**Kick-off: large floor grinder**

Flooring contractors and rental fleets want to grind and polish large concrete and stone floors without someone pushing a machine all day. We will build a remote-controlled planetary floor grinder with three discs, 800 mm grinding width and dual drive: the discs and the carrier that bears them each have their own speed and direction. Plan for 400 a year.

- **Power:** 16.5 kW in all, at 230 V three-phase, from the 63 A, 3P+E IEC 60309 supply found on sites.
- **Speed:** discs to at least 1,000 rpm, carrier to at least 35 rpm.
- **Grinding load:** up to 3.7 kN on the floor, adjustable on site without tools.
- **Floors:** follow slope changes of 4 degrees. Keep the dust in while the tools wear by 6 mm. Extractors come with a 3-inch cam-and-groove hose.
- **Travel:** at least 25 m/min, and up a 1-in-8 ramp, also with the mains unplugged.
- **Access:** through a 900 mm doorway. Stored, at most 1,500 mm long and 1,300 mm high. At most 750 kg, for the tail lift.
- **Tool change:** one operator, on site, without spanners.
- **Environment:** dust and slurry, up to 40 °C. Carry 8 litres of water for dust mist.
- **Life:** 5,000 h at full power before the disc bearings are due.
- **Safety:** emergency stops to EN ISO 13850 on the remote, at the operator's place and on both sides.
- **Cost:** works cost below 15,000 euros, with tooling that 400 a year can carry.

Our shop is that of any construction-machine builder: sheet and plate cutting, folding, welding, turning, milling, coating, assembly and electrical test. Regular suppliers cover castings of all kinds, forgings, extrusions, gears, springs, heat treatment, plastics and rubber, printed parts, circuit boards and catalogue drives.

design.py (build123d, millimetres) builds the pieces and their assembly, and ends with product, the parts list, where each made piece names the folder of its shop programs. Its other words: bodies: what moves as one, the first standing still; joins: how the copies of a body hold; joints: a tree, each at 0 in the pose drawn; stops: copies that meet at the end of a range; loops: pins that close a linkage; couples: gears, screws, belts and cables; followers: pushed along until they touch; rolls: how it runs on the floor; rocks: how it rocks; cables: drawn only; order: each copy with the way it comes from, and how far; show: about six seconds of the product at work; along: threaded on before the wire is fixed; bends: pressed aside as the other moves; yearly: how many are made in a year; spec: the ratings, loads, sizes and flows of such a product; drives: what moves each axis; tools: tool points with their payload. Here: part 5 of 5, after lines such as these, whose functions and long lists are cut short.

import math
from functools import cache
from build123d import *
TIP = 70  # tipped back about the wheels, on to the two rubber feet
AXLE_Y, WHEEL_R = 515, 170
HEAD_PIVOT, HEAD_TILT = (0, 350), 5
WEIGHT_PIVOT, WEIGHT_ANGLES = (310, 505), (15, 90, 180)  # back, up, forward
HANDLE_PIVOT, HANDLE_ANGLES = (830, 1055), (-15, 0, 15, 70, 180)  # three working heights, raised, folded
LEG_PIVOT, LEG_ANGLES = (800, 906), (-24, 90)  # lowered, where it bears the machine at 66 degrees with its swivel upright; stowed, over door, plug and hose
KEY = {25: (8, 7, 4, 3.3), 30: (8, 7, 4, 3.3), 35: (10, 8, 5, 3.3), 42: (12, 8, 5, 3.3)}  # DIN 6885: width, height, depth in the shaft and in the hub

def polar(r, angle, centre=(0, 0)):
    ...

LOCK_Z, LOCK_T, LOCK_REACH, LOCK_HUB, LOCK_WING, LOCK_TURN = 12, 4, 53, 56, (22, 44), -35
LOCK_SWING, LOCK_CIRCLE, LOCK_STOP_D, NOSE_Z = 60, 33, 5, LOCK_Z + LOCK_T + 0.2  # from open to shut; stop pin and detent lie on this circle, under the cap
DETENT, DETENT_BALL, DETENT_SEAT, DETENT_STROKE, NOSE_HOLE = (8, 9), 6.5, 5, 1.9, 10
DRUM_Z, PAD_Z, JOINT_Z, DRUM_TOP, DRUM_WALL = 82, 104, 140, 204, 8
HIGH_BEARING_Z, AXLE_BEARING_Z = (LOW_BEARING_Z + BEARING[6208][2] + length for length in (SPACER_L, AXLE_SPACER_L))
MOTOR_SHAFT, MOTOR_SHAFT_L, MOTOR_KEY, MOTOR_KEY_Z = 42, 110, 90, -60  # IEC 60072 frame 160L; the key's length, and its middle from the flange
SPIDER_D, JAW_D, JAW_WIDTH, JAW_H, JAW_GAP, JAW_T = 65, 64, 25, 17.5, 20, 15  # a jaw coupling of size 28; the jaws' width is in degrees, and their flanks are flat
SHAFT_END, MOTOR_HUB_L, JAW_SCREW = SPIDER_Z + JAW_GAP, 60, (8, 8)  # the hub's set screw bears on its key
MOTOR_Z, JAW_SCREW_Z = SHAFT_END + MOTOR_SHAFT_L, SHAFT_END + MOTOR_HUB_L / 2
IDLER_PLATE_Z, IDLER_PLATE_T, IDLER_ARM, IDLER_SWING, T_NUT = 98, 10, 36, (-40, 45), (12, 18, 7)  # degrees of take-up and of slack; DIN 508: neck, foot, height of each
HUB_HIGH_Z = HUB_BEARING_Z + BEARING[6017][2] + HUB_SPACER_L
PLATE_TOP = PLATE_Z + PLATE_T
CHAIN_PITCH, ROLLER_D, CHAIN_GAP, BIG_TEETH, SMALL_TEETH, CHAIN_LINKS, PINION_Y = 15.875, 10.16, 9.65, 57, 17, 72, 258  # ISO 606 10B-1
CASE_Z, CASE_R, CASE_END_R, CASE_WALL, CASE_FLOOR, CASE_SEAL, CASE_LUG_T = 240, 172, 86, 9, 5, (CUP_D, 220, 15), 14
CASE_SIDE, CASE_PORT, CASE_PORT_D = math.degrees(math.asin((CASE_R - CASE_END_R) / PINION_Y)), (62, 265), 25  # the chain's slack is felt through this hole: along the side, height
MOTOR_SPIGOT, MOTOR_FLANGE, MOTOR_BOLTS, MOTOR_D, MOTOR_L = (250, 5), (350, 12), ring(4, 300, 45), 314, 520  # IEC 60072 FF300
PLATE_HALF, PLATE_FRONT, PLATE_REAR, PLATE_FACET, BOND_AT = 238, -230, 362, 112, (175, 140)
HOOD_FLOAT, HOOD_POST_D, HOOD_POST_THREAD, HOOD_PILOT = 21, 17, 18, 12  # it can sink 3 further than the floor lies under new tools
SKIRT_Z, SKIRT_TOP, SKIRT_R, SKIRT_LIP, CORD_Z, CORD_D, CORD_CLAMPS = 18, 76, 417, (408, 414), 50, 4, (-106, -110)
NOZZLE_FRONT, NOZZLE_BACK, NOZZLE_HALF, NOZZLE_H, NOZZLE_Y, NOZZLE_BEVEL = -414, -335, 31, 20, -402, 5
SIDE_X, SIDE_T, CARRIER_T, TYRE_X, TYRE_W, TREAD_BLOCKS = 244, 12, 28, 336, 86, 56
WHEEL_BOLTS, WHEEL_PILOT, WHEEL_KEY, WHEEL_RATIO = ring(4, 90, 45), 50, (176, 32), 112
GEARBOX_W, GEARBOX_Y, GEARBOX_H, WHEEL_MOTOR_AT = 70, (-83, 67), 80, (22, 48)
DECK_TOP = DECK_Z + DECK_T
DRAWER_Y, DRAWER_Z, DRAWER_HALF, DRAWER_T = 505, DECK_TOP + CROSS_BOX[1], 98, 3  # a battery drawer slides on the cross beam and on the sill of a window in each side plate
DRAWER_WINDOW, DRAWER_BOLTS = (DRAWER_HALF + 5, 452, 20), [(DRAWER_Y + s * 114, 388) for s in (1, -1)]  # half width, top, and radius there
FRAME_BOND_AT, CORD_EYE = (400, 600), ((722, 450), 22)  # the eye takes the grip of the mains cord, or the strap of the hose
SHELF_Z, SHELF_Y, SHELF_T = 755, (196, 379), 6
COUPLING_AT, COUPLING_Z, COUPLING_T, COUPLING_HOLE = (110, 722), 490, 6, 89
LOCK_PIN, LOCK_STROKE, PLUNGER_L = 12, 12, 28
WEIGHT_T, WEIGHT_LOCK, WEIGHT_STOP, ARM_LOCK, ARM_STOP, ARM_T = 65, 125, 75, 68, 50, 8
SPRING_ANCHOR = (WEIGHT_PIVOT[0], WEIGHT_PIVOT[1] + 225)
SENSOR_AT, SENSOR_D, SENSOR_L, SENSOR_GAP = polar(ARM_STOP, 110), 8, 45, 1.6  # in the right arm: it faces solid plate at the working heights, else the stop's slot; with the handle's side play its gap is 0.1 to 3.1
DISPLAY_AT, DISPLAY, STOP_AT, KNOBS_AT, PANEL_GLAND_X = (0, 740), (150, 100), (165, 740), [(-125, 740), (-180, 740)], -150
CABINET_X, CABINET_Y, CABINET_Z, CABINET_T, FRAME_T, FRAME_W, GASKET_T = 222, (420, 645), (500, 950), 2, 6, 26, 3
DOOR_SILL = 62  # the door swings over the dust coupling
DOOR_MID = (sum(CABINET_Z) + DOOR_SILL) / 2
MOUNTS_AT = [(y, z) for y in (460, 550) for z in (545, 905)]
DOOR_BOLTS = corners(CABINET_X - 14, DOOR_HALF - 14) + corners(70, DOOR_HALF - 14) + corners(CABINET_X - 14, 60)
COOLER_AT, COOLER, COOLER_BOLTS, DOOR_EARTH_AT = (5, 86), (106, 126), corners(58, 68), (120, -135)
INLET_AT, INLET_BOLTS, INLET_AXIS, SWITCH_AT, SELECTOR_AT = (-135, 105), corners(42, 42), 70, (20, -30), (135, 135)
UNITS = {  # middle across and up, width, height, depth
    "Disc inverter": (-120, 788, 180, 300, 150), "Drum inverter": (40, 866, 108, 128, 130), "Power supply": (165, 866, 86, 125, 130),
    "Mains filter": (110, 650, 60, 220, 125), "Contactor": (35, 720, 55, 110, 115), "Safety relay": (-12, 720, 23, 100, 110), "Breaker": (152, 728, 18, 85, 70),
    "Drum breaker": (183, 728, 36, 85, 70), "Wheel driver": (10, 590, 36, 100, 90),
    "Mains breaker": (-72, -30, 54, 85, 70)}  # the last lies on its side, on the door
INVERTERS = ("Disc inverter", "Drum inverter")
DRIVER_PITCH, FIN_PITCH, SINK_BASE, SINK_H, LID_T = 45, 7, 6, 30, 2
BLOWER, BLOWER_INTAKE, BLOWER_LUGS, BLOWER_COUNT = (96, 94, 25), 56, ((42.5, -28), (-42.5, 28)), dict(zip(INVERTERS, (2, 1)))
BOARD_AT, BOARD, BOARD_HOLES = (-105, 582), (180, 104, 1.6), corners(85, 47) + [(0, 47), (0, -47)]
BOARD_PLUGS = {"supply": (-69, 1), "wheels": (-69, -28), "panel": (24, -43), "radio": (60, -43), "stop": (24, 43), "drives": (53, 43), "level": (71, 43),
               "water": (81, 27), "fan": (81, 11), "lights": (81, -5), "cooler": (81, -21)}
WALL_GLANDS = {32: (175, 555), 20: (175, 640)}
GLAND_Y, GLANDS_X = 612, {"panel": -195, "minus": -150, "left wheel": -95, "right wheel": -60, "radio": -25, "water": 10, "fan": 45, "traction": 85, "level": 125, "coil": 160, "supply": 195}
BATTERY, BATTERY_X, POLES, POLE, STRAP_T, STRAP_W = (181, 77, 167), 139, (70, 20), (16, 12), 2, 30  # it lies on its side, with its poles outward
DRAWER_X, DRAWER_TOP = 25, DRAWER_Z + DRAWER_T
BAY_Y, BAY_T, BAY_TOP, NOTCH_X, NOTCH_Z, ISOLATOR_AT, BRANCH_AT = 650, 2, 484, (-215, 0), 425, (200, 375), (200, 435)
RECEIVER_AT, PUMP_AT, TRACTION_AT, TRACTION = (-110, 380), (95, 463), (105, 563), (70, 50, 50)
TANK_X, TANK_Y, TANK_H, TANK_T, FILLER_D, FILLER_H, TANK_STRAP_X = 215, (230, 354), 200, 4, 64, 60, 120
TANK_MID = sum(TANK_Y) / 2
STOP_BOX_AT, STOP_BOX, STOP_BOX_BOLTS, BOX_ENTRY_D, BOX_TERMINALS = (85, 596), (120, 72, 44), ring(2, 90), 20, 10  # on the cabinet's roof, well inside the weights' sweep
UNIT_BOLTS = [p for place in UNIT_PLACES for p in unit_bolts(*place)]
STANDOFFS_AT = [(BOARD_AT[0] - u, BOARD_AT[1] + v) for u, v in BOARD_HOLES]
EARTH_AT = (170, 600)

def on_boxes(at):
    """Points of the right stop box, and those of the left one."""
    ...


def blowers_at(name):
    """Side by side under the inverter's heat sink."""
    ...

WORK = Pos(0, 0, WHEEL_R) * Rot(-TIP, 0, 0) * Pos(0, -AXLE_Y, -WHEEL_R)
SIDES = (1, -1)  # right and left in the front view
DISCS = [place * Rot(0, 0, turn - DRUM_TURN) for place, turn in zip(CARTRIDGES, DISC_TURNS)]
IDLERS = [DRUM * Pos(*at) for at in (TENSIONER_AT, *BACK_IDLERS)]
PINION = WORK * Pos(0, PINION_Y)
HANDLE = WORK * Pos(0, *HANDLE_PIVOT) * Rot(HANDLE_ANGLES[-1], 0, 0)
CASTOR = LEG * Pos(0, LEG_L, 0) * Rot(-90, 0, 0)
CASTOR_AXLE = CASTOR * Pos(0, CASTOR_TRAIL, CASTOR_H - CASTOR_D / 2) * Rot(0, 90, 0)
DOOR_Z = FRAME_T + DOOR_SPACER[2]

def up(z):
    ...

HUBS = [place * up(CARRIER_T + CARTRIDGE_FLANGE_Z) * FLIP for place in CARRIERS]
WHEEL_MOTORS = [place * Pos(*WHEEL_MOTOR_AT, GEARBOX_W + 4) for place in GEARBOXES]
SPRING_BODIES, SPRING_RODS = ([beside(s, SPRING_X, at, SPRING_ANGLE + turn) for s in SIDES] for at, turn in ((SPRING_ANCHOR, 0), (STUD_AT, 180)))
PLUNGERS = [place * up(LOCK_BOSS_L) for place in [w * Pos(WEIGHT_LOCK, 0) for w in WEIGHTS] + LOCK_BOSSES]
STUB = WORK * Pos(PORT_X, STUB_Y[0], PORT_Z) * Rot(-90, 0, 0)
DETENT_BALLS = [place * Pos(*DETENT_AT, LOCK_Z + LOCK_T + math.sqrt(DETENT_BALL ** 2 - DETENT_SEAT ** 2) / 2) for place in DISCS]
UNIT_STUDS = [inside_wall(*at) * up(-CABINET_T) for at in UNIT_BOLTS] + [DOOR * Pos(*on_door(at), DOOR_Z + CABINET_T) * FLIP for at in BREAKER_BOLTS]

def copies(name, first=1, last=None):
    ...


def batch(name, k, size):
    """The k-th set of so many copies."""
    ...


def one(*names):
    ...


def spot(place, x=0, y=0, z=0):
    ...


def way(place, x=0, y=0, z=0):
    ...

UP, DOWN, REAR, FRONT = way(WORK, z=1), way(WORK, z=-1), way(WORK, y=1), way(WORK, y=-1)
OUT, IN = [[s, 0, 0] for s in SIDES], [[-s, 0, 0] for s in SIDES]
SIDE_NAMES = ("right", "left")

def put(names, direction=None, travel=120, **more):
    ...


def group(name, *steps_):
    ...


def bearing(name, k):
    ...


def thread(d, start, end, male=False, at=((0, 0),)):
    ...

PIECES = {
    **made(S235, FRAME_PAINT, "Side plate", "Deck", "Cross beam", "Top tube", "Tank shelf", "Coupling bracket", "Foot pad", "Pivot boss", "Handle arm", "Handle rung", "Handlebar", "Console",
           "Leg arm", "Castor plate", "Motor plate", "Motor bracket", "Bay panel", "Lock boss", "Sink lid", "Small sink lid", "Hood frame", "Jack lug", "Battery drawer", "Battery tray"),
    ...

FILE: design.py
JAW_THREAD = thread(JAW_SCREW[0], 0, 0)[0] | {"from": [JAW_D / 2, 0, JAW_SCREW_Z], "to": [MOTOR_SHAFT / 2 + KEY[MOTOR_SHAFT][3], 0, JAW_SCREW_Z]}
for piece, threads in (("Tool holder", thread(12, NOSE_Z, 40)), ("Idler plate", thread(24, 0, IDLER_PLATE_T)), ("Motor hub", [JAW_THREAD])):
    PIECES[piece]["threads"] = threads

BODIES = {
    "chassis": ["Side plate-1"],
    "head": [*one("Motor plate", "Motor bracket", "Motor ring", "Hub", "Hub spacer", "Hub circlip", "Chain", "Chain case", "Cup seal", "Case plug", "Disc motor stator", "Drum motor stator", "Motor slide", "Jack lug", "Jack screw", "Bonding screw"),
             *copies("Hub screw", 1, 6), *copies("Drum bearing inner", 1, 2), *copies("Case screw", 1, 8), *copies("Motor screw", 1, 4), *copies("Drum motor bolt", 1, 4), *copies("Slide bolt", 1, 4),
             *copies("Hood bush", 1, 4), *copies("Pivot boss", 1, 2), *copies("Bush", 1, 2), *copies("Stop screw", 1, 2), *copies("Stop nut", 1, 2)],
    "hood": [*one("Hood", "Hood frame", "Roof seal", "Baffle", "Hose stub", "Skirt", "Skirt cord", "Nozzle holder", "Mist nozzle", "Water fitting", "Hose cuff", "Hose clamp"),
             *copies("Hood post", 1, 4), *copies("Air inlet", 1, 4), *copies("Post washer", 1, 8), *copies("Post screw", 1, 8), *copies("Hood screw", 1, 8), *copies("Cord clamp", 1, 2), *copies("Large washer", 1, 10), *copies("Nozzle screw", 1, 2)],
    "drum": [*one("Lower drum", "Upper drum", "Plug", "Plug seal", "Vent", "Belt", "Bearing cup", "Cup spacer", "Cup circlip", "Drum sprocket", "Idler plate", "Idler axle", "Idler bolt", "Idler washer", "Idler nut"),
             *copies("Rim screw", 1, 12), *copies("Rim dowel", 1, 2), *copies("Cartridge", 1, 3), *copies("Cartridge screw", 1, 18), *copies("Spindle bearing outer", 1, 6), *copies("Cartridge circlip", 1, 3),
             *copies("Spindle seal", 1, 3), *copies("Idler shaft", 1, 2), *copies("Idler bearing inner", 1, 6), *copies("Idler axle circlip", 1, 3),
             *copies("Centre bearing outer", 1, 2), *copies("Drum bearing outer", 1, 2), *copies("Cup screw", 1, 8), *copies("Sprocket screw", 1, 8)],
    "disc rotor": [*one("Disc motor rotor", "Centre pulley", "Jaw spider", "Motor key", "Motor hub", "Jaw screw"), *copies("Centre bearing inner", 1, 2)],
    "drive sprocket": one("Drive sprocket", "Sprocket key", "Sprocket washer", "Sprocket bolt", "Drum motor output"),
    "drum rotor": one("Drum motor rotor"),
    "handle": [*one("Handlebar", "Console", "Display", "Stop button", "Cable gland", "Gland nut", "Transmitter", "Transmitter clip", "Handle sensor", "Sensor nut"), *copies("Clip screw", 1, 2),
               *copies("Panel nut", 1, 3), *copies("Handle arm", 1, 2), *copies("Handle rung", 1, 2), *copies("Grip", 1, 2), *copies("Display screw", 1, 4),
               *copies("Speed knob", 1, 2), *copies("Pivot boss", 3, 4), *copies("Bush", 3, 4), *copies("Stop screw", 3, 4), *copies("Stop nut", 3, 4), *copies("Lock boss", 1, 2), *copies("Plunger body", 3, 4)],
    "transport leg": [*one("Castor plate", "Castor top"), *copies("Leg arm", 1, 2), *copies("Castor bolt", 1, 4), *copies("Pivot boss", 5, 6), *copies("Bush", 5, 6), *copies("Stop screw", 5, 6), *copies("Stop nut", 5, 6)],
    "castor fork": one("Castor fork"), "castor wheel": one("Castor wheel"),
}
for k in (1, 2, 3):
    BODIES[f"disc {k}"] = [*(f"{name}-{k}" for name in ("Spindle", "Spindle key", "Disc pulley", "End washer", "End screw", "Spring plate", "Nut ring", "Tool holder", "Lock cap", "Lock stop", "Detent body", "Bearing spacer")),
                           *batch("Spindle bearing inner", k, 2), *batch("Spring plate screw", k, 6), *batch("Holder screw", k, 3), *batch("Flex bush", k, 6), *batch("Flex sleeve", k, 3)]
    BODIES[f"tool lock {k}"], BODIES[f"detent {k}"] = [f"Centre lock-{k}"], [f"Detent ball-{k}"]
    BODIES[f"idler {k}"] = [f"Idler-{k}", f"Idler circlip-{k}", *batch("Idler bearing outer", k, 2)]
for k, side in enumerate(SIDE_NAMES, 1):
    BODIES[f"{side} wheel"] = [*(f"{name}-{k}" for name in ("Wheel axle", "Axle circlip", "Axle key", "Tyre", "Wheel rim", "Wheel gearbox output", "Axle spacer")),
                               *batch("Spindle bearing inner", k + 3, 2), *batch("Wheel bolt", k, 4)]
    BODIES[f"{side} wheel rotor"] = [f"Wheel motor rotor-{k}"]
    BODIES[f"{side} weight"] = [f"Weight-{k}", f"Plunger body-{k}", f"Spring stud-{k}", f"Eye circlip-{k}", *batch("Bush", k + 3, 2)]
    BODIES[f"{side} spring"], BODIES[f"{side} spring rod"] = [f"Gas spring body-{k}"], [f"Gas spring rod-{k}"]
LOCKS = [(f"{side} {name} lock", body.format(side)) for name, body in (("weight", "{} weight"), ("handle", "handle"), ("leg", "chassis")) for side in SIDE_NAMES]
BODIES |= {lock: [f"Plunger pin-{k}"] for k, (lock, _) in enumerate(LOCKS, 1)}


def joined(kind, *pairs):
    return [[a, b, kind] for a, b in pairs]


# Welds in steel are MAG fillets, in the cabinet TIG, in ABS hot gas.
# A bearing ring that turns against its load is pressed, and so are the idlers' inner rings; the others slide, and are shut in between shoulders and circlips.
# Screws in metal and the lock caps are set with threadlocker, which is not drawn
# The drum's joint, cartridges, chain case and the inverters' feet, and the screws through the cabinet's skin, are closed with sealant, which is not drawn
IDLER_AXLES = ["Idler axle-1", *copies("Idler shaft", 1, 2)]
HOUSINGS, SPACERS = copies("Cartridge", 1, 3) + copies("Wheel cartridge", 1, 2), copies("Bearing spacer", 1, 3) + copies("Axle spacer", 1, 2)
JOINS = [
    *joined("weld", *((name, f"Side plate-{k}") for name in one("Deck", "Cross beam", "Top tube", "Tank shelf") for k in (1, 2)), ("Coupling bracket-1", "Side plate-1"),
            *((f"Foot pad-{k}", f"Side plate-{k}") for k in (1, 2)), *((f"Spring anchor-{k}", f"Side plate-{k}") for k in (1, 2)),
            ("Motor bracket-1", "Motor plate-1"), ("Jack lug-1", "Motor plate-1"), ("Idler axle-1", "Idler plate-1"), *zip(copies("Hinge knuckle", 1, 4), ["Door-1"] * 2 + ["Door frame-1"] * 2),
            *zip(copies("Pivot boss", 1, 6), ["Motor bracket-1"] * 2 + copies("Handle arm", 1, 2) + copies("Leg arm", 1, 2)), *zip(copies("Lock boss", 1, 4), copies("Handle arm", 1, 2) + copies("Side plate", 1, 2)),
            *((name, f"Handle arm-{k}") for name in ("Handle rung-1", "Handle rung-2", "Handlebar-1", "Console-1") for k in (1, 2)), *(("Castor plate-1", f"Leg arm-{k}") for k in (1, 2)),
            *((name, "Cabinet shell-1") for name in one("Cabinet floor", "Cabinet roof", "Door frame")), ("Door frame-1", "Cabinet floor-1"), ("Door frame-1", "Cabinet roof-1"),
            *((f"Battery tray-{k}", f"Battery drawer-{k}") for k in (1, 2)), ("Baffle-1", "Hood-1"), ("Hose stub-1", "Hood-1")),
    *joined("press", *zip(copies("Spindle bearing inner", 1, 10), [name for name in copies("Spindle", 1, 3) + copies("Wheel axle", 1, 2) for _ in (0, 1)]),
            *((name, f"Idler-{k}") for k in (1, 2, 3) for name in batch("Idler bearing outer", k, 2)), *((name, axle) for k, axle in enumerate(IDLER_AXLES, 1) for name in batch("Idler bearing inner", k, 2)),
            *((name, "Lower drum-1") for name in IDLER_AXLES[1:]), ("Motor hub-1", "Disc motor rotor-1"), *((name, "Hood-1") for name in copies("Air inlet", 1, 4)),
            *((f"{name}-{k}", f"Tool holder-{k}") for k in (1, 2, 3) for name in ("Lock stop", "Detent body")), *((name, f"Spring plate-{k}") for k in (1, 2, 3) for name in batch("Flex bush", k, 6)),
            *((name, "Motor plate-1") for name in copies("Hood bush", 1, 4)), *zip(copies("Spring stud", 1, 2), copies("Weight", 1, 2)), ("Case plug-1", "Chain case-1"),
            *zip(copies("Unit stud", 1, len(UNIT_STUDS)), ["Cabinet shell-1"] * len(UNIT_BOLTS) + ["Door-1"] * 2),
            *((name, "Centre pulley-1") for name in copies("Centre bearing inner", 1, 2)),
            *((name, "Bearing cup-1") for name in copies("Drum bearing outer", 1, 2)),
            *zip(copies("Spindle seal", 1, 5), HOUSINGS), ("Cup seal-1", "Chain case-1"), *((name, "Lower drum-1") for name in copies("Rim dowel", 1, 2)),
            *zip(copies("Bush", 1, 10), copies("Pivot boss", 1, 6) + ["Weight-1"] * 2 + ["Weight-2"] * 2), *((name, "Cabinet shell-1") for name in copies("Standoff", 1, 6)),
            *((name, "Handlebar-1") for name in copies("Grip", 1, 2)), ("Filler cap-1", "Tank-1"), ("Lance grommet-1", "Tank-1"), ("Suction lance-1", "Lance grommet-1"), ("Skirt-1", "Hood-1"), ("Edge trim-1", "Bay panel-1"),
            ("Switch handle-1", "Main switch-1"), ("Isolator handle-1", "Battery isolator-1"),
            ("Hose cuff-1", "Hose stub-1"), ("Hose cuff-2", "Dust coupling-1"), ("Dust hose-1", "Hose cuff-2")),  # the hose is as fast in its lower cuff, and bends between them
    *joined("glue", ("Roof seal-1", "Hood-1"), *((foam, name) for k, name in enumerate(copies("Battery strap", 1, 2) + copies("Tank strap", 1, 2), 1) for foam in batch("Foam strip", k, 3))),
    *joined("snap", *zip(copies("Cartridge circlip", 1, 5), HOUSINGS), *zip(copies("Axle circlip", 1, 2), copies("Wheel axle", 1, 2)), *zip(copies("Idler circlip", 1, 3), copies("Idler", 1, 3)),
            *zip(copies("Idler axle circlip", 1, 3), IDLER_AXLES), *zip(copies("Eye circlip", 1, 4), copies("Spring stud", 1, 2) + copies("Spring anchor", 1, 2)), ("Hub circlip-1", "Hub-1"), ("Cup circlip-1", "Bearing cup-1")),
    *joined("tie", ("Skirt cord-1", "Skirt-1")), *joined("clamp", *((name, "Skirt cord-1") for name in copies("Cord clamp", 1, 2)), *zip(copies("Hose clamp", 1, 2), copies("Hose cuff", 1, 2)), ("Transmitter-1", "Transmitter clip-1")),
    *joined("rests", *zip(copies("Hinge pin", 1, 2), copies("Hinge knuckle", 1, 2))),
]


def hinge(name, on, place, axis=(0, 0, 1), **more):
    return {"name": name, "type": "hinge", "on": on, "moves": name, "at": spot(place), "axis": way(place, *axis), **more}


def hand_set(name, pivot, angles, now, locks, stop, lock_in=None, **first):
    """A hinge that index plungers hold; a screw or stud in a slot of the side plate ends its travel."""
    ends = [angles[0] - now, angles[-1] - now]
    plate = f"Side plate-{2 - locks[0] % 2}"
    STOP_LIST.extend({"joint": name, "at": end, "between": [stop, plate]} for end in ends)
    return hinge(name, "chassis", WORK * Pos(0, *pivot), (1, 0, 0), range=ends, after=first | {LOCKS[k - 1][0]: LOCK_STROKE for k in locks}, holds_by=[f"Plunger pin-{locks[0]}", lock_in or plate])


def spring_length(angle):
    return math.dist(SPRING_ANCHOR, polar(-WEIGHT_STOP, angle, WEIGHT_PIVOT))


STOP_LIST = [{"joint": "head", "at": s * HEAD_TILT, "between": ["Stop screw-1", "Side plate-1"]} for s in (1, -1)]
STOP_LIST += [{"joint": "hood", "at": at, "between": one(*pair)} for at, pair in ((0, ("Hood", "Chain case")), (HOOD_FLOAT, ("Post washer", "Hood bush")))]
STOP_LIST += [{"joint": f"tool lock {k}", "at": at, "between": [f"Centre lock-{k}", f"Lock stop-{k}"]} for k in (1, 2, 3) for at in (0, LOCK_SWING)]
SPRING_TRAVEL = [round(spring_length(a) - spring_length(WEIGHT_ANGLES[0]) + spare) for a, spare in ((WEIGHT_ANGLES[-1], -2), (90, 2))]
JOINTS = [
    *(hinge(f"{side} wheel", "chassis", WORK * Pos(s * TYRE_X, AXLE_Y, WHEEL_R), (1, 0, 0)) for side, s in zip(SIDE_NAMES, SIDES)),
    *(hinge(f"{side} wheel rotor", "chassis", place, (0, 0, -s)) for side, s, place in zip(SIDE_NAMES, SIDES, WHEEL_MOTORS)),
    hinge("head", "chassis", WORK * Pos(0, *HEAD_PIVOT), (1, 0, 0), range=[-HEAD_TILT, HEAD_TILT], holds_by="load"),
    {"name": "hood", "type": "slide", "on": "head", "moves": "hood", "at": spot(WORK, z=CASE_Z), "axis": DOWN, "range": [0, HOOD_FLOAT], "holds_by": "load"},
    hinge("drum", "head", WORK * up(HUB_HIGH_Z)), hinge("drive sprocket", "head", PINION * up(PLATE_TOP)), hinge("drum rotor", "head", PINION * up(500)),
    *(hinge(f"disc {k}", "drum", place * up(HIGH_BEARING_Z)) for k, place in enumerate(DISCS, 1)),
    *(hinge(f"tool lock {k}", f"disc {k}", place * up(LOCK_Z), range=[0, LOCK_SWING], holds_by=[f"Detent ball-{k}", f"Centre lock-{k}"]) for k, place in enumerate(DISCS, 1)),
    *({"name": f"detent {k}", "type": "slide", "on": f"disc {k}", "moves": f"detent {k}", "at": spot(place), "axis": UP, "range": [-0.5, DETENT_STROKE - 0.5]} for k, place in enumerate(DETENT_BALLS, 1)),
    hinge("disc rotor", "drum", WORK * up(JOINT_Z)), *(hinge(f"idler {k}", "drum", place * up(JOINT_Z)) for k, place in enumerate(IDLERS, 1)),
    *(hand_set(f"{side} weight", WEIGHT_PIVOT, WEIGHT_ANGLES, WEIGHT_ANGLES[0], [k], f"Spring stud-{k}", rock=TIP) for k, side in enumerate(SIDE_NAMES, 1)),
    # the weights are shifted only with the machine on its discs, where each gas spring bears all but some 35 N m of its weight's 135, and damps its swing; it is tipped with them back, on their stops
    *(hinge(f"{side} spring", "chassis", place) for side, place in zip(SIDE_NAMES, SPRING_BODIES)),
    *({"name": f"{side} spring rod", "type": "slide", "on": f"{side} spring", "moves": f"{side} spring rod", "at": spot(place, x=150), "axis": way(place, x=1), "range": SPRING_TRAVEL} for side, place in zip(SIDE_NAMES, SPRING_BODIES)),
    hand_set("handle", HANDLE_PIVOT, HANDLE_ANGLES, HANDLE_ANGLES[-1], [3, 4], "Stop screw-3", rock=TIP),  # it is unfolded with the machine on its discs
    hand_set("transport leg", LEG_PIVOT, LEG_ANGLES, LEG_ANGLES[-1], [5, 6], "Stop screw-5", "Leg arm-1", rock=TIP),  # likewise
    hinge("castor fork", "transport leg", CASTOR * up(18)), hinge("castor wheel", "castor fork", CASTOR_AXLE),
    *({"name": lock, "type": "slide", "on": body, "moves": lock, "at": spot(place), "axis": way(place, z=1), "range": [0, LOCK_STROKE], "holds_by": [f"Plunger pin-{k}", f"Plunger body-{k}"]}
      for k, ((lock, body), place) in enumerate(zip(LOCKS, PLUNGERS), 1)),
]
LOOPS = [{"between": [f"{side} spring rod", f"{side} weight"], "at": spot(place), "axis": [1, 0, 0]} for side, place in zip(SIDE_NAMES, SPRING_RODS)]
FOLLOWERS = [{"joint": f"detent {k}", "between": [f"Detent ball-{k}", f"Centre lock-{k}"], "toward": -1} for k in (1, 2, 3)]
COUPLES = [
    *({"follows": f"disc {k}", "drive": "disc 1", "between": [f"Disc pulley-{k}", "Disc pulley-1"], "belt": "Belt-1"} for k in (2, 3)),
    *({"follows": f"idler {k}", "drive": "disc 1", "between": [f"Idler-{k}", "Disc pulley-1"], "belt": "Belt-1", "crossed": k > 1} for k in (1, 2, 3)),
    {"follows": "disc rotor", "drive": "disc 1", "between": ["Centre pulley-1", "Disc pulley-1"], "belt": "Belt-1"},
    {"follows": "drive sprocket", "drive": "drum", "between": ["Drive sprocket-1", "Drum sprocket-1"], "belt": "Chain-1"},
    {"follows": "drum rotor", "drive": "drive sprocket", "ratio": 10, "between": ["Drum motor rotor-1", "Drum motor output-1"], "unit": True},
    *({"follows": f"{side} wheel rotor", "drive": f"{side} wheel", "ratio": -WHEEL_RATIO, "between": [f"Wheel motor rotor-{k}", f"Wheel gearbox output-{k}"], "unit": True} for k, side in enumerate(SIDE_NAMES, 1)),
]
DRIVES = [
    # 97 N m at the motor, 2:1 by the belt, shared by three discs; 1,176 rpm at 80 Hz
    {"joint": "disc 1", "by": one("Disc motor stator", "Disc motor rotor"), "rated": 185, "peak": 275, "speed": 7056, "with": "drum"},
    # 10 N m at the motor, 10:1 and 57:17; 43 rpm. The discs turn the way their motor does, so it holds their 185 N m less that motor's 97
    {"joint": "drum", "by": one("Drum motor stator", "Drum motor rotor"), "rated": 310, "peak": 465, "speed": 258},
    # 1.27 N m at the motor, 112:1; 28.5 m/min
    *({"joint": f"{side} wheel", "by": [f"Wheel motor stator-{k}", f"Wheel motor rotor-{k}"], "rated": 120, "peak": 240, "speed": 160, "brake": True} for k, side in enumerate(SIDE_NAMES, 1)),
]


def cartridge_steps(k, inward, outward):
    return [put(HOUSINGS[k - 1]), put(bearing("Spindle", 2 * k - 1), inward), put(SPACERS[k - 1], inward), put(bearing("Spindle", 2 * k), inward),
            put(f"Cartridge circlip-{k}", inward), put(f"Spindle seal-{k}", outward)]


def pin_steps(first, direction, piece="Pivot pin", offset=0):
    return [step for k, out in enumerate(direction) for step in (put(f"{piece}-{first + k}", out, 100), put(batch("Pin screw", offset + first + k, 4), out, 40))]


def per_side(name, first, direction, travel=80):
    return [put(f"{name}-{first + k}", out, travel) for k, out in enumerate(direction)]


def stop_steps(first, free):
    return [*per_side("Stop screw", first, OUT), *(put(f"Stop nut-{first + k}", path=[along(inward, 14), along(free, 500)]) for k, inward in enumerate(IN))]


def strap_steps(name, foams, travel):
    return [group(f"lined {name}", put(name), put(batch("Foam strip", foams, 3), DOWN, 250)), put(f"@lined {name}", UP, travel)]


def plunger_steps(first, direction):
    return [put([f"Plunger body-{first + k}", f"Plunger pin-{first + k}"], out, 60) for k, out in enumerate(direction)]


def along(direction, length):
    return [v * length for v in direction]


def through_door(x, z):
    """The way out of the cabinet for what lies behind the door frame."""
    return [along(REAR, 40), way(WORK, x, 0, z), along(REAR, 260)]


def wall_fasteners(name, at):
    """Nuts or screws on the cabinet's front wall; those behind the door frame come in through the opening and go aside."""
    shifts = [(20 * (x < FRAME_W + 10 - CABINET_X), 0, 75 * (z < CABINET_Z[0] + DOOR_SILL + FRAME_W) - 25 * (z > CABINET_Z[1] - FRAME_W - 10)) for x, z in at]
    return [put([f"{name}-{k}" for k, own in enumerate(shifts, 1) if own == shift], **({"path": [along(REAR, 170), way(WORK, *shift), along(REAR, 120)]} if any(shift) else {"direction": REAR, "travel": 260}))
            for shift in sorted(set(shifts))]


LOWER_DRUM_STEPS = [
    put("Lower drum-1"), put(copies("Rim dowel", 1, 2), UP), put(copies("Idler shaft", 1, 2), UP),
    group("idler arm", put("Idler plate-1"), put("Idler axle-1", UP)), put("@idler arm", UP), group("plug", put("Plug-1"), put("Plug seal-1", UP)), put("@plug", DOWN),
    put("Idler nut-1", UP), put("Idler washer-1", DOWN), put("Idler bolt-1", DOWN),
    group("centre pulley", put("Centre pulley-1"), put(bearing("Centre", 1), DOWN), put(bearing("Centre", 2), UP), put("Jaw spider-1", UP)), put("@centre pulley", UP),
    *(step for k, place in enumerate(DISCS, 1) for step in (
        group(f"spindle {k}", *cartridge_steps(k, UP, DOWN), put(f"Spindle-{k}", DOWN, 150), put(f"Spindle key-{k}", path=[way(place, x=6), along(UP, 60)])),
        put(f"@spindle {k}", UP, 200), put(batch("Cartridge screw", k, 6), UP), put(f"Disc pulley-{k}", UP), put(f"End washer-{k}", UP), put(f"End screw-{k}", UP))),
    *(step for k in (1, 2, 3) for step in (
        group(f"idler {k}", put(f"Idler-{k}"), put(bearing("Idler", 2 * k - 1), UP), put(bearing("Idler", 2 * k), UP), put(f"Idler circlip-{k}", UP)),
        put(f"@idler {k}", UP), put(f"Idler axle circlip-{k}", UP))),
    put("Belt-1", in_place="wound"),  # slack: it is tensioned when the drum is shut
]
HEAD_STEPS = [
    group("motor frame", put("Motor plate-1"), put(one("Motor bracket", "Jack lug"), UP), *per_side("Pivot boss", 1, OUT)), put("@motor frame"), *per_side("Bush", 1, OUT),
    put(["Bonding screw-1", *copies("Hood bush", 1, 4)], UP),
    group("drum bearing", put("Bearing cup-1"), put(bearing("Drum", 1), UP), put("Cup spacer-1", UP), put("Hub spacer-1", UP), put(bearing("Drum", 2), UP), put("Cup circlip-1", UP),
          put("Hub-1", UP), put("Hub circlip-1", DOWN), put("Drum sprocket-1", UP), put(copies("Sprocket screw", 1, 8), UP)),
    put("@drum bearing", DOWN), put(copies("Hub screw", 1, 6), UP),
    group("drum motor", put(one("Drum motor stator", "Drum motor rotor", "Drum motor output")), put("Sprocket key-1", REAR, 120), put("Motor slide-1", DOWN), put(copies("Drum motor bolt", 1, 4), DOWN),
          put("Drive sprocket-1", DOWN), put("Sprocket washer-1", DOWN), put("Sprocket bolt-1", DOWN)),
    put("@drum motor", UP, 200), put(copies("Slide bolt", 1, 4), UP), put("Jack screw-1", REAR), put("Chain-1", in_place="wound"),
    group("chain case", put("Chain case-1"), put("Cup seal-1", DOWN), put("Case plug-1", way(WORK, *polar(1, CASE_SIDE)), 40)), put("@chain case", DOWN), put(copies("Case screw", 1, 8), DOWN),
    group("nozzle", put("Nozzle holder-1"), put("Water fitting-1", UP), put("Mist nozzle-1", DOWN)),
    group("hood frame", put("Hood frame-1"), put(copies("Hood post", 1, 4), UP), put(copies("Post washer", 5, 8), DOWN), put(copies("Post screw", 1, 4), DOWN)),
    group("hood", put("Hood-1"), put("Baffle-1", DOWN, 250), put("Hose stub-1", REAR), put("Roof seal-1", DOWN, 250), put(copies("Air inlet", 1, 4), UP), put("@nozzle", UP), put("@hood frame", UP),
          put(copies("Large washer", 1, 10), DOWN, 250), put(copies("Hood screw", 1, 8) + copies("Nozzle screw", 1, 2), DOWN, 250)),
    put("@hood", DOWN), put(copies("Post washer", 1, 4), UP), put(copies("Post screw", 5, 8), UP),
    group("upper drum", put("Upper drum-1"), put("Vent-1", UP)), put("@upper drum", DOWN, 250), put(copies("Cup screw", 1, 8), DOWN, 250),
    group("lower drum", *LOWER_DRUM_STEPS), put("@lower drum", DOWN, 300), put(copies("Rim screw", 1, 12), DOWN, 150),
    group("disc motor", put(one("Disc motor stator", "Disc motor rotor")), put("Motor key-1", OUT[0], 200), put("Motor hub-1", DOWN), put("Jaw screw-1", OUT[0], 200)),
    put("Motor ring-1", UP, 450), put("@disc motor", UP, 650),
    *(put(f"Motor screw-{k}", path=[along(UP, 58), way(WORK, x / 5, y / 5), along(UP, 600)]) for k, (x, y) in enumerate(MOTOR_BOLTS, 1)),
    *(step for k in (1, 2, 3) for step in (
        group(f"spring plate {k}", put(f"Spring plate-{k}"), put(batch("Flex bush", k, 6)[::2], DOWN), put(batch("Flex bush", k, 6)[1::2], UP), put(batch("Flex sleeve", k, 3), UP)),
        put(f"Nut ring-{k}", DOWN), put(f"@spring plate {k}", DOWN), put(batch("Spring plate screw", k, 6), DOWN),
        group(f"holder {k}", put(f"Tool holder-{k}"), put(f"Lock stop-{k}", DOWN), put([f"Detent body-{k}", f"Detent ball-{k}"], DOWN), put(f"Centre lock-{k}", DOWN), put(f"Lock cap-{k}", DOWN)),
        put(f"@holder {k}", DOWN), put(batch("Holder screw", k, 3), DOWN))),
    put("Skirt-1", DOWN), put("Skirt cord-1", in_place="tied"), *(put(f"Cord clamp-{k}", way(WORK, *polar(1, a)), 40) for k, a in enumerate(CORD_CLAMPS, 1)),
]
CABINET_STEPS = [
    group("cabinet case", put("Cabinet shell-1"), put("Cabinet floor-1", DOWN), put("Cabinet roof-1", UP), put("Door frame-1", REAR), put(copies("Hinge knuckle", 3, 4), OUT[0])), put("@cabinet case"),
    put(copies("Standoff", 1, 6) + copies("Unit stud", 1, len(UNIT_BOLTS)), FRONT), put("Earth stud-1", FRONT), put("Earth nut-1", REAR, 260),
    put(["Large gland-1", "Cable gland-2"], FRONT), put("Gland nut-2", REAR, 260), put("Large gland nut-1", path=through_door(-10, 70)), put(copies("Cable gland", 3, 2 + len(GLANDS_X)), DOWN),
    *(step for k, out in enumerate(OUT, 1) for step in (put(batch("Rubber mount", k, 4), out), *(
        put(name, path=[along(IN[k - 1], 60), along(UP, DOOR_MID - z), along(REAR, 260)]) for name, (_, z) in zip(batch("Inner mount screw", k, 4), MOUNTS_AT)))),
    *(put([f"{name}-{k}" for name in ("Stop box", "Side stop button", "Reset button")], UP) for k in (1, 2)), put(copies("Stop box screw", 1, 4), path=[along(DOWN, 50), along(REAR, 260)]),
    put("Main board-1", path=through_door(10, 70)), *wall_fasteners("Board screw", STANDOFFS_AT),
    put("Disc inverter-1", path=through_door(25, -25)), put(copies("Wheel driver", 1, 2), path=through_door(0, 70)), put("Mains filter-1", path=through_door(0, 70)),
    put(one("Power supply", "Drum inverter"), path=through_door(-15, -25)), put("Drum breaker-1", path=through_door(-15, 0)),
    put(one("Contactor", "Safety relay", "Breaker"), REAR, 260), *wall_fasteners("Unit nut", UNIT_BOLTS), put(one("Heat sink", "Small heat sink"), FRONT),
    group("large lid", put("Sink lid-1"), put(copies("Blower", 1, 2), REAR), put(copies("Blower screw", 1, 4), FRONT)),
    group("small lid", put("Small sink lid-1"), put("Blower-3", REAR), put(copies("Blower screw", 5, 6), FRONT)),
    put(copies("Lid spacer", 1, 8), FRONT), put("@large lid", FRONT), put("@small lid", FRONT), put(copies("Heat sink screw", 1, 8), FRONT),
]
DOOR_STEPS = [
    group("door leaf", put("Door-1"), put(copies("Hinge knuckle", 1, 2), OUT[0])), put("@door leaf"),
    put([*one("Mains inlet", "Cabinet cooler", "Selector"), "Earth stud-2", *copies("Unit stud", len(UNIT_BOLTS) + 1, len(UNIT_STUDS))], REAR),
    put([*copies("Inlet screw", 1, 4), *copies("Cooler screw", 1, 4), "Earth nut-2", *one("Main switch", "Mains breaker"), "Panel nut-6"], FRONT),
    put(copies("Unit nut", len(UNIT_BOLTS) + 1, len(UNIT_STUDS)), FRONT), put("Panel nut-4", REAR), put("Switch handle-1", REAR),
]

HANDLE_STEPS = [
    group("handle frame", put("Handle arm-1"), put([*copies("Handle rung", 1, 2), "Console-1"], OUT[1]), put("Handle arm-2", OUT[1]), put("Handlebar-1", OUT[0], 700),
          *per_side("Pivot boss", 3, OUT), *per_side("Lock boss", 1, OUT)),
    put("@handle frame"), *per_side("Bush", 3, OUT), *per_side("Grip", 1, OUT, 120),
    put("Handle sensor-1", IN[0], 80), put("Sensor nut-1", IN[0], 80),
    put([*one("Display", "Stop button"), *copies("Speed knob", 1, 2)], way(HANDLE, z=1)), put(copies("Display screw", 1, 4) + copies("Panel nut", 1, 3), way(HANDLE, z=-1)),
    put("Cable gland-1", way(HANDLE, y=-1), 60), put("Gland nut-1", path=[way(HANDLE, y=12), way(HANDLE, z=-80)]),
    put("Transmitter clip-1", way(HANDLE, z=1)), put(copies("Clip screw", 1, 2), path=[way(HANDLE, y=14), way(HANDLE, z=-80)]), put("Transmitter-1", path=[way(HANDLE, y=-46), way(HANDLE, z=80)]),
]
LEG_STEPS = [
    group("leg frame", put("Leg arm-1"), put("Castor plate-1", OUT[1]), put("Leg arm-2", OUT[1]), *per_side("Pivot boss", 5, OUT)),
    put("@leg frame"), *per_side("Bush", 5, OUT), put(one("Castor top", "Castor fork", "Castor wheel"), way(CASTOR, z=1)), put(copies("Castor bolt", 1, 4), way(CASTOR, z=1), 200),
]
ORDER = [
    group("frame", put("Side plate-1"), put(one("Deck", "Top tube", "Tank shelf", "Coupling bracket"), OUT[1]), put("Cross beam-1", OUT[1]), put("Side plate-2", OUT[1]), put(copies("Foot pad", 1, 2), [0, 0, -1]),
          *per_side("Lock boss", 3, OUT), *per_side("Spring anchor", 1, IN)),
    put("@frame"), put(copies("Rubber foot", 1, 2), [0, 0, -1], 40),
    *(step for k, (out, inward) in enumerate(zip(OUT, IN), 1) for step in (
        put(f"Wheel carrier-{k}", out), put(batch("Carrier screw", k, 2), out), group(f"wheel bearing {k}", *cartridge_steps(k + 3, inward, out)), put(f"@wheel bearing {k}", out),
        put(batch("Cartridge screw", k + 3, 6), out), put(f"Wheel axle-{k}", out, 200), put(f"Axle circlip-{k}", inward, 100), put(f"Axle key-{k}", way(HUBS[k - 1], x=1), 250),
        put([f"{name}-{k}" for name in ("Wheel gearbox", "Wheel gearbox output", "Freewheel pin", "Wheel motor stator", "Wheel motor rotor", "Wheel motor flange", "Wheel motor cap", "Wheel motor plate")], path=[along(inward, 50), along(DOWN, 300)]),
        put(batch("Gearbox screw", k, 4), out), put([f"Wheel rim-{k}", f"Tyre-{k}"], out), put(batch("Wheel bolt", k, 4), out))),
    put(one("Mist pump", "Traction contactor"), UP, 700), put(copies("Pump screw", 1, 2) + copies("Contactor screw", 1, 2), UP, 700),
    group("bay panel", put("Bay panel-1"), put("Receiver-1", REAR), put([*copies("Receiver screw", 1, 2), *one("Battery isolator", "Branch breaker")], FRONT), put(["Panel nut-5", "Panel nut-7"], REAR),
          put("Isolator handle-1", REAR), put("Edge trim-1", UP)),
    put("@bay panel", REAR, 400), put(copies("Bay screw", 1, 4), UP, 700),
    group("cabinet", *CABINET_STEPS), put("@cabinet", UP, 700), *(put(batch("Outer mount screw", k, 4), out, 40) for k, out in enumerate(OUT, 1)),
    *(step for k, out in enumerate(OUT, 1) for step in (
        group(f"drawer frame {k}", put(f"Battery drawer-{k}"), put(f"Battery tray-{k}", UP)),
        group(f"drawer {k}", put(f"@drawer frame {k}"), put(f"Battery-{k}", UP), *strap_steps(f"Battery strap-{k}", k, 120), put(batch("Strap screw", k, 2), UP)),
        put(f"@drawer {k}", out, 360), put(batch("Drawer screw", k, 2), out))),
    *pin_steps(1, IN, "Weight pin", 6),
    *(step for k, out in enumerate(OUT, 1) for step in (
        group(f"weight {k}", put(f"Weight-{k}"), put([f"Bush-{2 * k + 5}", f"Spring stud-{k}"], IN[k - 1]), put(f"Bush-{2 * k + 6}", out)), put(f"@weight {k}", out), put(f"End washer-{k + 3}", out), put(f"End screw-{k + 3}", out),
        put([f"Gas spring body-{k}", f"Gas spring rod-{k}"], IN[k - 1], 60), put([f"Eye circlip-{k}", f"Eye circlip-{k + 2}"], IN[k - 1], 60))),
    *plunger_steps(1, OUT), put("Bonding screw-2", IN[0], 60),
    group("door", *DOOR_STEPS),
    put("Door gasket-1", REAR, 400), put(copies("Door spacer", 1, len(DOOR_BOLTS)), REAR, 400), put("@door", REAR, 400), put(copies("Hinge pin", 1, 2), UP, 65), put(copies("Door screw", 1, len(DOOR_BOLTS)), REAR, 400),
    group("head", *HEAD_STEPS), put("@head", FRONT, 700), *pin_steps(1, OUT), *stop_steps(1, UP),
    group("hose", put("Dust hose-1"), *(put(f"{name}-{k}", out, 80) for k, out in enumerate((FRONT, UP), 1) for name in ("Hose cuff", "Hose clamp"))), put("@hose", REAR, 300), put("Dust coupling-1", UP, 90), put(copies("Coupling screw", 1, 3), UP, 80),
    group("tank", put("Tank-1"), put("Lance grommet-1", UP), put("Suction lance-1", UP, 250)), put("@tank", UP, 300), *strap_steps("Tank strap-1", 3, 700), *strap_steps("Tank strap-2", 4, 700), put(copies("Tank screw", 1, 4), UP, 300),
    put(copies("Cover post", 1, 4), UP), put("Top cover-1", UP, 250), put(copies("Large washer", 11, 14), UP), put(copies("Cover screw", 1, 4), UP), put("Filler cap-1", UP),
    group("transport leg", *LEG_STEPS), put("@transport leg", way(WORK, 0, *polar(1, 38)), 400), *pin_steps(5, OUT), *stop_steps(5, REAR), *plunger_steps(5, OUT),
    group("handle", *HANDLE_STEPS), put("@handle", UP, 250), *pin_steps(3, OUT), *stop_steps(3, REAR), *plunger_steps(3, IN),
]


def run(body, d, *points, place=WORK):
    """A cable's way along straight lines, with bends of 3.4 diameters' radius."""
    points = [Vector(p) for p in points]
    lines = [(b - a).normalized() for a, b in zip(points, points[1:])]
    marks = [(points[0], lines[0])]
    for at, before, after in zip(points[1:], lines, lines[1:]):
        back = 3.4 * d * math.tan(math.acos(before.dot(after)) / 2)
        marks += [(at - before * back, before), (at + after * back, after)]
    return [[body, spot(place, *at), way(place, *ahead)] for at, ahead in marks + [(points[-1], lines[-1])]]


def cable(d, *points, then=(), finish="black rubber"):
    return {"d": d, "finish": finish, "through": run("chassis", d, *points) + list(then)}


def terminal(name, end, across=0):
    x, z, _, h, depth = UNITS[name]
    return (x + across, CABINET_Y[0] + CABINET_T + depth - 25, z + end * (h / 2 - 9))


def socket(name):
    u, v = BOARD_PLUGS[name]
    return (BOARD_AT[0] - u, CABINET_Y[0] + CABINET_T + 20, BOARD_AT[1] + v)


def out_to(y, start):
    return [start, (start[0], y, start[2])]


def link(d, a, b, y, finish="grey rubber"):
    """A lead from one terminal in the cabinet to another, across at y."""
    return cable(d, *out_to(y, a), *out_to(y, b)[::-1], finish=finish)


def through_floor(start, gland, below, y=545):
    """From a terminal, across at y, down through a floor gland to a height below it."""
    return [*out_to(y, start), (GLANDS_X[gland], GLAND_Y, 545), (GLANDS_X[gland], GLAND_Y, below)]


def from_pole(s, end):
    """From the front or rear pole of the battery on side s, over its top and down between the batteries, where the slack for its drawer hangs."""
    x, y = s * (BATTERY_X + (BATTERY[2] + POLE[1]) / 2), DRAWER_Y + end * POLES[0]
    return [(x, y, DRAWER_TOP + (BATTERY[1] + POLE[0]) / 2 + POLES[1]), (x, y, LEADS_Z), (s * 30, y, LEADS_Z), (s * 30, y, ISOLATOR_AT[1])]


def on_head(at, ahead, body="head"):
    return [[body, spot(WORK, *at), way(WORK, *Vector(ahead).normalized())]]


TOP, BOTTOM, INLET_Z, SWITCH_Z = 1, -1, DOOR_MID + INLET_AT[1], DOOR_MID + SWITCH_AT[1]
BIG_X, BIG_Z, SMALL_X, SMALL_Z = *WALL_GLANDS[32], *WALL_GLANDS[20]
MOTOR_LOOP = 62  # the disc motor's cable hangs so deep, and stays slack at both stops of the head
BREAKER_X, BREAKER_HALF, DOOR_Y = UNITS["Mains breaker"][0], UNITS["Mains breaker"][3] / 2, CABINET_Y[1] + DOOR_Z
HINGE_SIDE, BY_LEFT_PLATE = CABINET_X - 34, 6 - SIDE_X  # the door's leads cross at its hinges
EARTH_STUD = (EARTH_AT[0], CABINET_Y[0] + 12, EARTH_AT[1])
BLOWER_LEADS = [(x, CABINET_Y[0] - 18, z - BLOWER[1] / 2) for name in INVERTERS for x, z in blowers_at(name)]
LEADS_Z, PLUG_X = DRAWER_WINDOW[1] - 10, SIDE_X - GEARBOX_W - 100
PLUG_Y, PLUG_Z = AXLE_Y + WHEEL_MOTOR_AT[0], WHEEL_R + WHEEL_MOTOR_AT[1] - 44
BOX_ENTRIES = [(*at, CABINET_Z[1] + BOX_TERMINALS) for at in on_boxes([(0, 0)])]
BAY_LEADS_Y, TRACTION_Z, PUMP_Z = BAY_Y - 20, DECK_TOP + 22, DECK_TOP + 27
TRACTION_IN, TRACTION_OUT = ((TRACTION_AT[0] + s * 20, TRACTION_AT[1] + TRACTION[1] / 2, TRACTION_Z) for s in SIDES)
PUMP_IN, PUMP_OUT = ((PUMP_AT[0] + u, PUMP_AT[1] - 20, PUMP_Z) for u in (20, 40))
LANCE = (TANK_X - 40, TANK_MID, SHELF_Z + TANK_H + 8)
# Rails
#   230 V 3~ 56 A: inlet, 63 A breaker, main switch, 75 A filter and contactor to the disc inverter, in 16 mm2; its rectifier and DC choke are the only ones.
#   325 V DC 6 A: from the disc inverter's link, by a two-pole 10 A DC breaker, to the drum inverter, which has no other supply; either can brake into the other.
#   Earth: from the inlet to a stud of its own, by straps to door, frame and motor plate, and on in each motor cable.
#   230 V 5 A: filter and breaker to the power supply.
#   24 V 80 A: two 12 V batteries in series, the isolator with its breaker, and the traction contactor, to both wheel drivers' power stages and brakes.
#   24 V 20 A, battery branch: from the isolator, by its own 20 A breaker, to the power supply, which charges at 6 A at most and sheds its load before the batteries run flat.
#   24 V 20 A, load: from the power supply to the main board, whose fuse feeds the wheel drivers' logic and six 4 A fuses: panel, radio and blowers, pump, stop circuit, lights (an option) and cooler.
# Loads
#   Disc motor 15 kW, 46 A, and drum motor 1.5 kW, 6 A: each on its inverter, by a screened cable that also carries its thermistors. No wire enters the drum.
#   Wheel motors 24 V 400 W: each on its driver, by one cable with phases, Hall sensors and brake; 20 A each, 40 A at peak.
#   Pump, blowers and lights: switches on the main board. Level switch: an input of the main board.
#   Handle sensor: an input of the display; without its signal the main board doesn't let the discs run.
    #   Display with the speed knobs, and receiver: CAN in their own leads. Drives: one CAN line from the main board through both inverters and both wheel drivers, terminated at the last.
#   Stop buttons on the console and on each side of the cover, and the receiver's stop contacts: in series on the safety relay, which drops both contactors and the torque of both inverters and both wheel drivers.
#   With the traction contactor open the wheel brakes have no supply, and their springs apply them.
#   The key selector, at hand, bridges the receiver's contacts and mutes it. The relay pulls in again only by a reset button, and only if both contactors have opened. The transmitter runs on its own battery.
# Heat: the disc inverter's 470 W go out by its heat sink and two blowers, at 42 K over the air; some 155 W inside leave by walls and cooler, at 15 K.
CABLES = [
    cable(14, (INLET_AT[0] - 30, 636, INLET_Z - 18), (INLET_AT[0] - 30, 636, SWITCH_Z), (BREAKER_X - BREAKER_HALF, 636, SWITCH_Z)),
    cable(14, (BREAKER_X + BREAKER_HALF, 636, SWITCH_Z), (SWITCH_AT[0] - 30, 636, SWITCH_Z)),
    cable(14, (SWITCH_AT[0] + 30, 604, SWITCH_Z), (HINGE_SIDE, 604, SWITCH_Z), (HINGE_SIDE, 604, 605), *out_to(590, terminal("Mains filter", BOTTOM, 10))[::-1]),
    link(14, terminal("Mains filter", TOP, 18), terminal("Contactor", TOP, -12), 575, "black rubber"),
    link(14, terminal("Contactor", BOTTOM), terminal("Disc inverter", BOTTOM, 54), 598, "black rubber"),
    link(7, terminal("Disc inverter", BOTTOM, 30), terminal("Drum breaker", BOTTOM), 578, "black rubber"),
    link(7, terminal("Drum breaker", TOP), terminal("Drum inverter", BOTTOM, 0), 560, "black rubber"),
    link(6, terminal("Mains filter", TOP, -14), terminal("Breaker", TOP), 556, "black rubber"),
    link(6, terminal("Breaker", BOTTOM), terminal("Power supply", BOTTOM, 24), 565, "black rubber"),
    cable(6, (INLET_AT[0], 623, INLET_Z), (INLET_AT[0], 582, INLET_Z), (INLET_AT[0], 582, 775), (HINGE_SIDE, 582, 775), *out_to(582, EARTH_STUD)[::-1], finish="green rubber"),
    cable(6, *out_to(575, EARTH_STUD), *out_to(575, (DOOR_EARTH_AT[0], DOOR_Y - 12, DOOR_MID + DOOR_EARTH_AT[1]))[::-1], finish="green rubber"),
    cable(6, *out_to(386, (EARTH_AT[0], CABINET_Y[0] - 4, EARTH_AT[1])), (205, 386, EARTH_AT[1]), (222, *FRAME_BOND_AT), (SIDE_X - 4, *FRAME_BOND_AT), finish="green rubber"),
    cable(6, (EARTH_AT[0], CABINET_Y[0] - 4, EARTH_AT[1]), (EARTH_AT[0], 380, EARTH_AT[1]), (145, 355, EARTH_AT[1]), finish="green rubber",
          then=on_head((143, 290, 480), (0, -0.6, -1)) + run("head", 6, (BOND_AT[0], 190, 375), (*BOND_AT, 345), (*BOND_AT, PLATE_TOP + 4))),
    cable(20, *out_to(626, terminal("Disc inverter", BOTTOM, -30)), (BIG_X, 626, BIG_Z), (BIG_X, 385, BIG_Z),
          then=on_head((BIG_X, 248, BIG_Z - MOTOR_LOOP), (0, -1, 0)) + run("head", 20, (178, 110, BIG_Z), (178, 87, BIG_Z))),
    cable(10, *out_to(570, terminal("Drum inverter", BOTTOM, 24)), (SMALL_X, 570, SMALL_Z), (SMALL_X, 390, SMALL_Z),
          then=on_head((145, 296, 706), (-1, -1, 0)) + run("head", 10, (106, PINION_Y, 640), (106, PINION_Y, 612))),
    link(7, terminal("Power supply", TOP, -18), socket("supply"), 577, "red rubber"),
    cable(7, *from_pole(1, -1), *from_pole(-1, -1)[::-1]),
    cable(7, *from_pole(1, 1), (30, BAY_LEADS_Y, ISOLATOR_AT[1]), (ISOLATOR_AT[0] - 30, BAY_LEADS_Y, ISOLATOR_AT[1]), finish="red rubber"),
    cable(7, *from_pole(-1, 1), (-30, BAY_LEADS_Y, ISOLATOR_AT[1]), *through_floor(terminal("Wheel driver", TOP, -8), "minus", ISOLATOR_AT[1])[::-1]),
    cable(7, (ISOLATOR_AT[0], BAY_LEADS_Y, ISOLATOR_AT[1] - 30), (ISOLATOR_AT[0], BAY_LEADS_Y, TRACTION_Z), *out_to(BAY_LEADS_Y, TRACTION_IN)[::-1], finish="red rubber"),
    cable(7, *through_floor(terminal("Wheel driver", TOP, DRIVER_PITCH + 8), "traction", TRACTION_Z), TRACTION_OUT, finish="red rubber"),
    cable(6, *through_floor(terminal("Safety relay", BOTTOM, -4), "coil", 320, 560), (GLANDS_X["coil"] + 5, TRACTION_AT[1], 320), (TRACTION_AT[0] + TRACTION[0] / 2, TRACTION_AT[1], 320), finish="grey rubber"),
    cable(7, (ISOLATOR_AT[0], BAY_LEADS_Y, ISOLATOR_AT[1] + 30), (BRANCH_AT[0], BAY_LEADS_Y, BRANCH_AT[1] - 18), finish="red rubber"),
    cable(6, *out_to(575, terminal("Power supply", TOP, 30)), *through_floor((GLANDS_X["supply"], 575, 580), "supply", BRANCH_AT[1] + 17, 575)[1:], finish="red rubber"),
    link(6, terminal("Power supply", TOP, 18), terminal("Wheel driver", TOP, -8), 586, "black rubber"),
    link(7, terminal("Wheel driver", TOP, DRIVER_PITCH + 8), terminal("Wheel driver", TOP, -8), 540, "red rubber"),
    *(link(5, socket("wheels"), terminal("Wheel driver", TOP, across), 530, "red rubber") for across in (0, DRIVER_PITCH)),
    cable(10, *through_floor(terminal("Wheel driver", BOTTOM), "left wheel", 440), (-160, 690, 440), (-160, 696, 215), (-85, 610, 150), (-PLUG_X, PLUG_Y, 125), (-PLUG_X, PLUG_Y, PLUG_Z)),
    cable(10, *through_floor(terminal("Wheel driver", BOTTOM, DRIVER_PITCH), "right wheel", 440), (-135, 695, 440), (-135, 695, 225), (-90, 625, 205), (-35, 560, 245), (PLUG_X, PLUG_Y, 245), (PLUG_X, PLUG_Y, 2 * WHEEL_R - PLUG_Z)),
    cable(9, *through_floor(socket("panel"), "panel", 445, 520), (-195, 674, 445), (BY_LEFT_PLATE, 672, 520), (BY_LEFT_PLATE, 672, 860), (-205, 743, 915), (-205, 743, 1000), (-200, *HANDLE_PIVOT), (-160, *HANDLE_PIVOT),
          then=run("handle", 9, (-150, 0, 0), (-118, 0, 0), (-118, 120, -24), (PANEL_GLAND_X, 520, -24), (PANEL_GLAND_X, 590, 0), (PANEL_GLAND_X, 700, 0), (-54, 730, 16), place=HANDLE)),
    cable(6, BOX_ENTRIES[0], (*BOX_ENTRIES[0][:2], 761), *out_to(STOP_BOX_AT[1], terminal("Safety relay", TOP))[::-1], finish="grey rubber"),
    cable(6, BOX_ENTRIES[0], *((x, y, z - 42) for x, y, z in BOX_ENTRIES), BOX_ENTRIES[1], finish="grey rubber"),
    cable(5, *out_to(605, (SELECTOR_AT[0], DOOR_Y - 28, DOOR_MID + SELECTOR_AT[1])), (HINGE_SIDE, 605, DOOR_MID + SELECTOR_AT[1]), (HINGE_SIDE, 605, 660), *out_to(568, socket("radio"))[::-1], finish="grey rubber"),
    *({"d": 4, "finish": "grey rubber", "through": run("handle", 4, (x, y, 3), (x, y, -22), (math.copysign(40, x), y, -22), (math.copysign(40, x), y, 8), place=HANDLE)} for x, y in (STOP_AT, *KNOBS_AT)),
    # the handle's sensor: round the pivot, along the arm and under the console's edge to the display
    {"d": 4, "finish": "grey rubber", "through": run("handle", 4, (SIDE_X - SENSOR_GAP - SENSOR_L, *SENSOR_AT), (180, *SENSOR_AT), (180, SENSOR_AT[0], -36), (210, 60, -36), (210, 720, -36), (30, 720, -36), (30, 720, 8), place=HANDLE)},
    cable(6, *through_floor(socket("radio"), "radio", 455, 510), (-70, BAY_Y + 14, 455), (-70, BAY_Y + 14, RECEIVER_AT[1] + 35)),
    cable(6, *through_floor(socket("fan"), "fan", 457, 490), (GLANDS_X["fan"], 403, 457), (*BLOWER_LEADS[1][:2], 457), BLOWER_LEADS[1]),
    *(cable(4, BLOWER_LEADS[1], (*BLOWER_LEADS[1][:2], 515), (*lead[:2], 515), lead) for lead in BLOWER_LEADS[::2]),
    cable(5, *out_to(590, socket("cooler")), (HINGE_SIDE, 590, 675), (HINGE_SIDE, 615, DOOR_MID + COOLER_AT[1] + 25), (COOLER_AT[0] + COOLER[0] / 2, 615, DOOR_MID + COOLER_AT[1] + 25), finish="grey rubber"),
    cable(6, *through_floor(socket("level"), "level", 457, 500), (GLANDS_X["level"], 405, 457), (145, 405, 984), (LANCE[0], LANCE[1] + 9, 984), (LANCE[0], LANCE[1] + 9, LANCE[2])),
    cable(6, *through_floor(socket("water"), "water", 457, 480), (GLANDS_X["water"], PUMP_AT[1], 457), (GLANDS_X["water"], PUMP_AT[1], PUMP_Z), (PUMP_AT[0] - 53, PUMP_AT[1], PUMP_Z)),
    link(5, socket("drives"), terminal("Disc inverter", BOTTOM, -66), 580), link(5, terminal("Disc inverter", TOP, 40), terminal("Drum inverter", TOP, -12), 584),
    link(5, terminal("Drum inverter", BOTTOM, -24), terminal("Wheel driver", TOP, -14), 566), link(5, terminal("Wheel driver", TOP, -14), terminal("Wheel driver", TOP, DRIVER_PITCH - 14), 520),
    link(5, socket("stop"), terminal("Safety relay", BOTTOM, -4), 586), link(4, terminal("Safety relay", BOTTOM, 4), terminal("Contactor", BOTTOM, -12), 550),
    link(4, terminal("Safety relay", TOP, -4), terminal("Disc inverter", TOP, 66), 584), link(4, terminal("Safety relay", TOP, 4), terminal("Drum inverter", TOP, -24), 570),
    *(link(4, terminal("Safety relay", BOTTOM), terminal("Wheel driver", TOP, across + 8), 555) for across in (0, DRIVER_PITCH)),
    # the mist's water: tank to pump, and pump to nozzle
    cable(6, LANCE, (*LANCE[:2], 985), (208, 411, 985), (208, 411, 490), (PUMP_IN[0], 396, 410), *out_to(396, PUMP_IN)[::-1], finish="blue plastic"),
    cable(6, *out_to(396, PUMP_OUT), (PUMP_OUT[0], 396, 385), (160, 365, 385), finish="blue plastic",
          then=on_head((200, 230, 385), (0, -1, 0.2)) + run("head", 6, (200, 100, 420), (200, -110, 420), (110, -265, 420), (90, -275, 367))
          + run("hood", 6, (45, -318, 288), (0, NOZZLE_Y, 288), (0, NOZZLE_Y, CASE_Z + NOZZLE_H + 6))),
]
UNLOCK = {lock: LOCK_STROKE for lock, _ in LOCKS[:4]}
product = {
    "name": "Remote-controlled planetary floor grinder, 800 mm, dual drive",
    "yearly": 400,
    "pieces": PIECES, "bodies": BODIES, "joins": JOINS, "joints": JOINTS, "stops": STOP_LIST, "loops": LOOPS, "followers": FOLLOWERS, "couples": COUPLES, "drives": DRIVES, "order": ORDER, "cables": CABLES,
    "bends": [["Dust hose-1", name] for name in one("Hose cuff", "Hose clamp", "Hose stub")],
    "rolls": {"along": [0, -1, 0], "wheels": [[f"{side} wheel", f"Tyre-{k}"] for k, side in enumerate(SIDE_NAMES, 1)]},
    "rocks": {"axis": [1, 0, 0], "centre": [0, 0, WHEEL_R], "range": [0, TIP]},
    "tools": [{"on": f"Tool holder-{k}", "at": spot(place, z=LOCK_Z), "payload_kg": 3} for k, place in enumerate(DISCS, 1)],
    "spec": {"size": [838, None, None], "grams": 661000, "volts": 230, "watts": 16500,
             "loads": [{"on": "Tool holder-1", "newtons": 1240, "way": UP}, {"on": "Handlebar-1", "newtons": 770, "way": DOWN}],  # a third of the floor load; the pull square to the arms that, on the raised bar, tips it back
             "flows": [{"of": "air", "bar": 0.3, "in": spot(STUB, z=2), "out": spot(WORK, *COUPLING_AT, COUPLING_Z + 55), "bore": 65}]},
    "show": [
        {"move": {"drum": 120, "disc 1": 540}, "seconds": 1.5, "steady": True},
        {"move": {"rock": TIP, **UNLOCK}, "seconds": 1.5},
        {"move": {"hood": SKIRT_Z, "handle": -180, **{f"{side} weight": WEIGHT_ANGLES[-1] - WEIGHT_ANGLES[0] for side in SIDE_NAMES}}, "seconds": 1.2},
        {"move": {lock: 0 for lock in UNLOCK}, "seconds": 0.3},
        {"move": {"roll": 400, "drum": 480, "disc 1": 3600}, "seconds": 2.5, "steady": True},
    ],
}
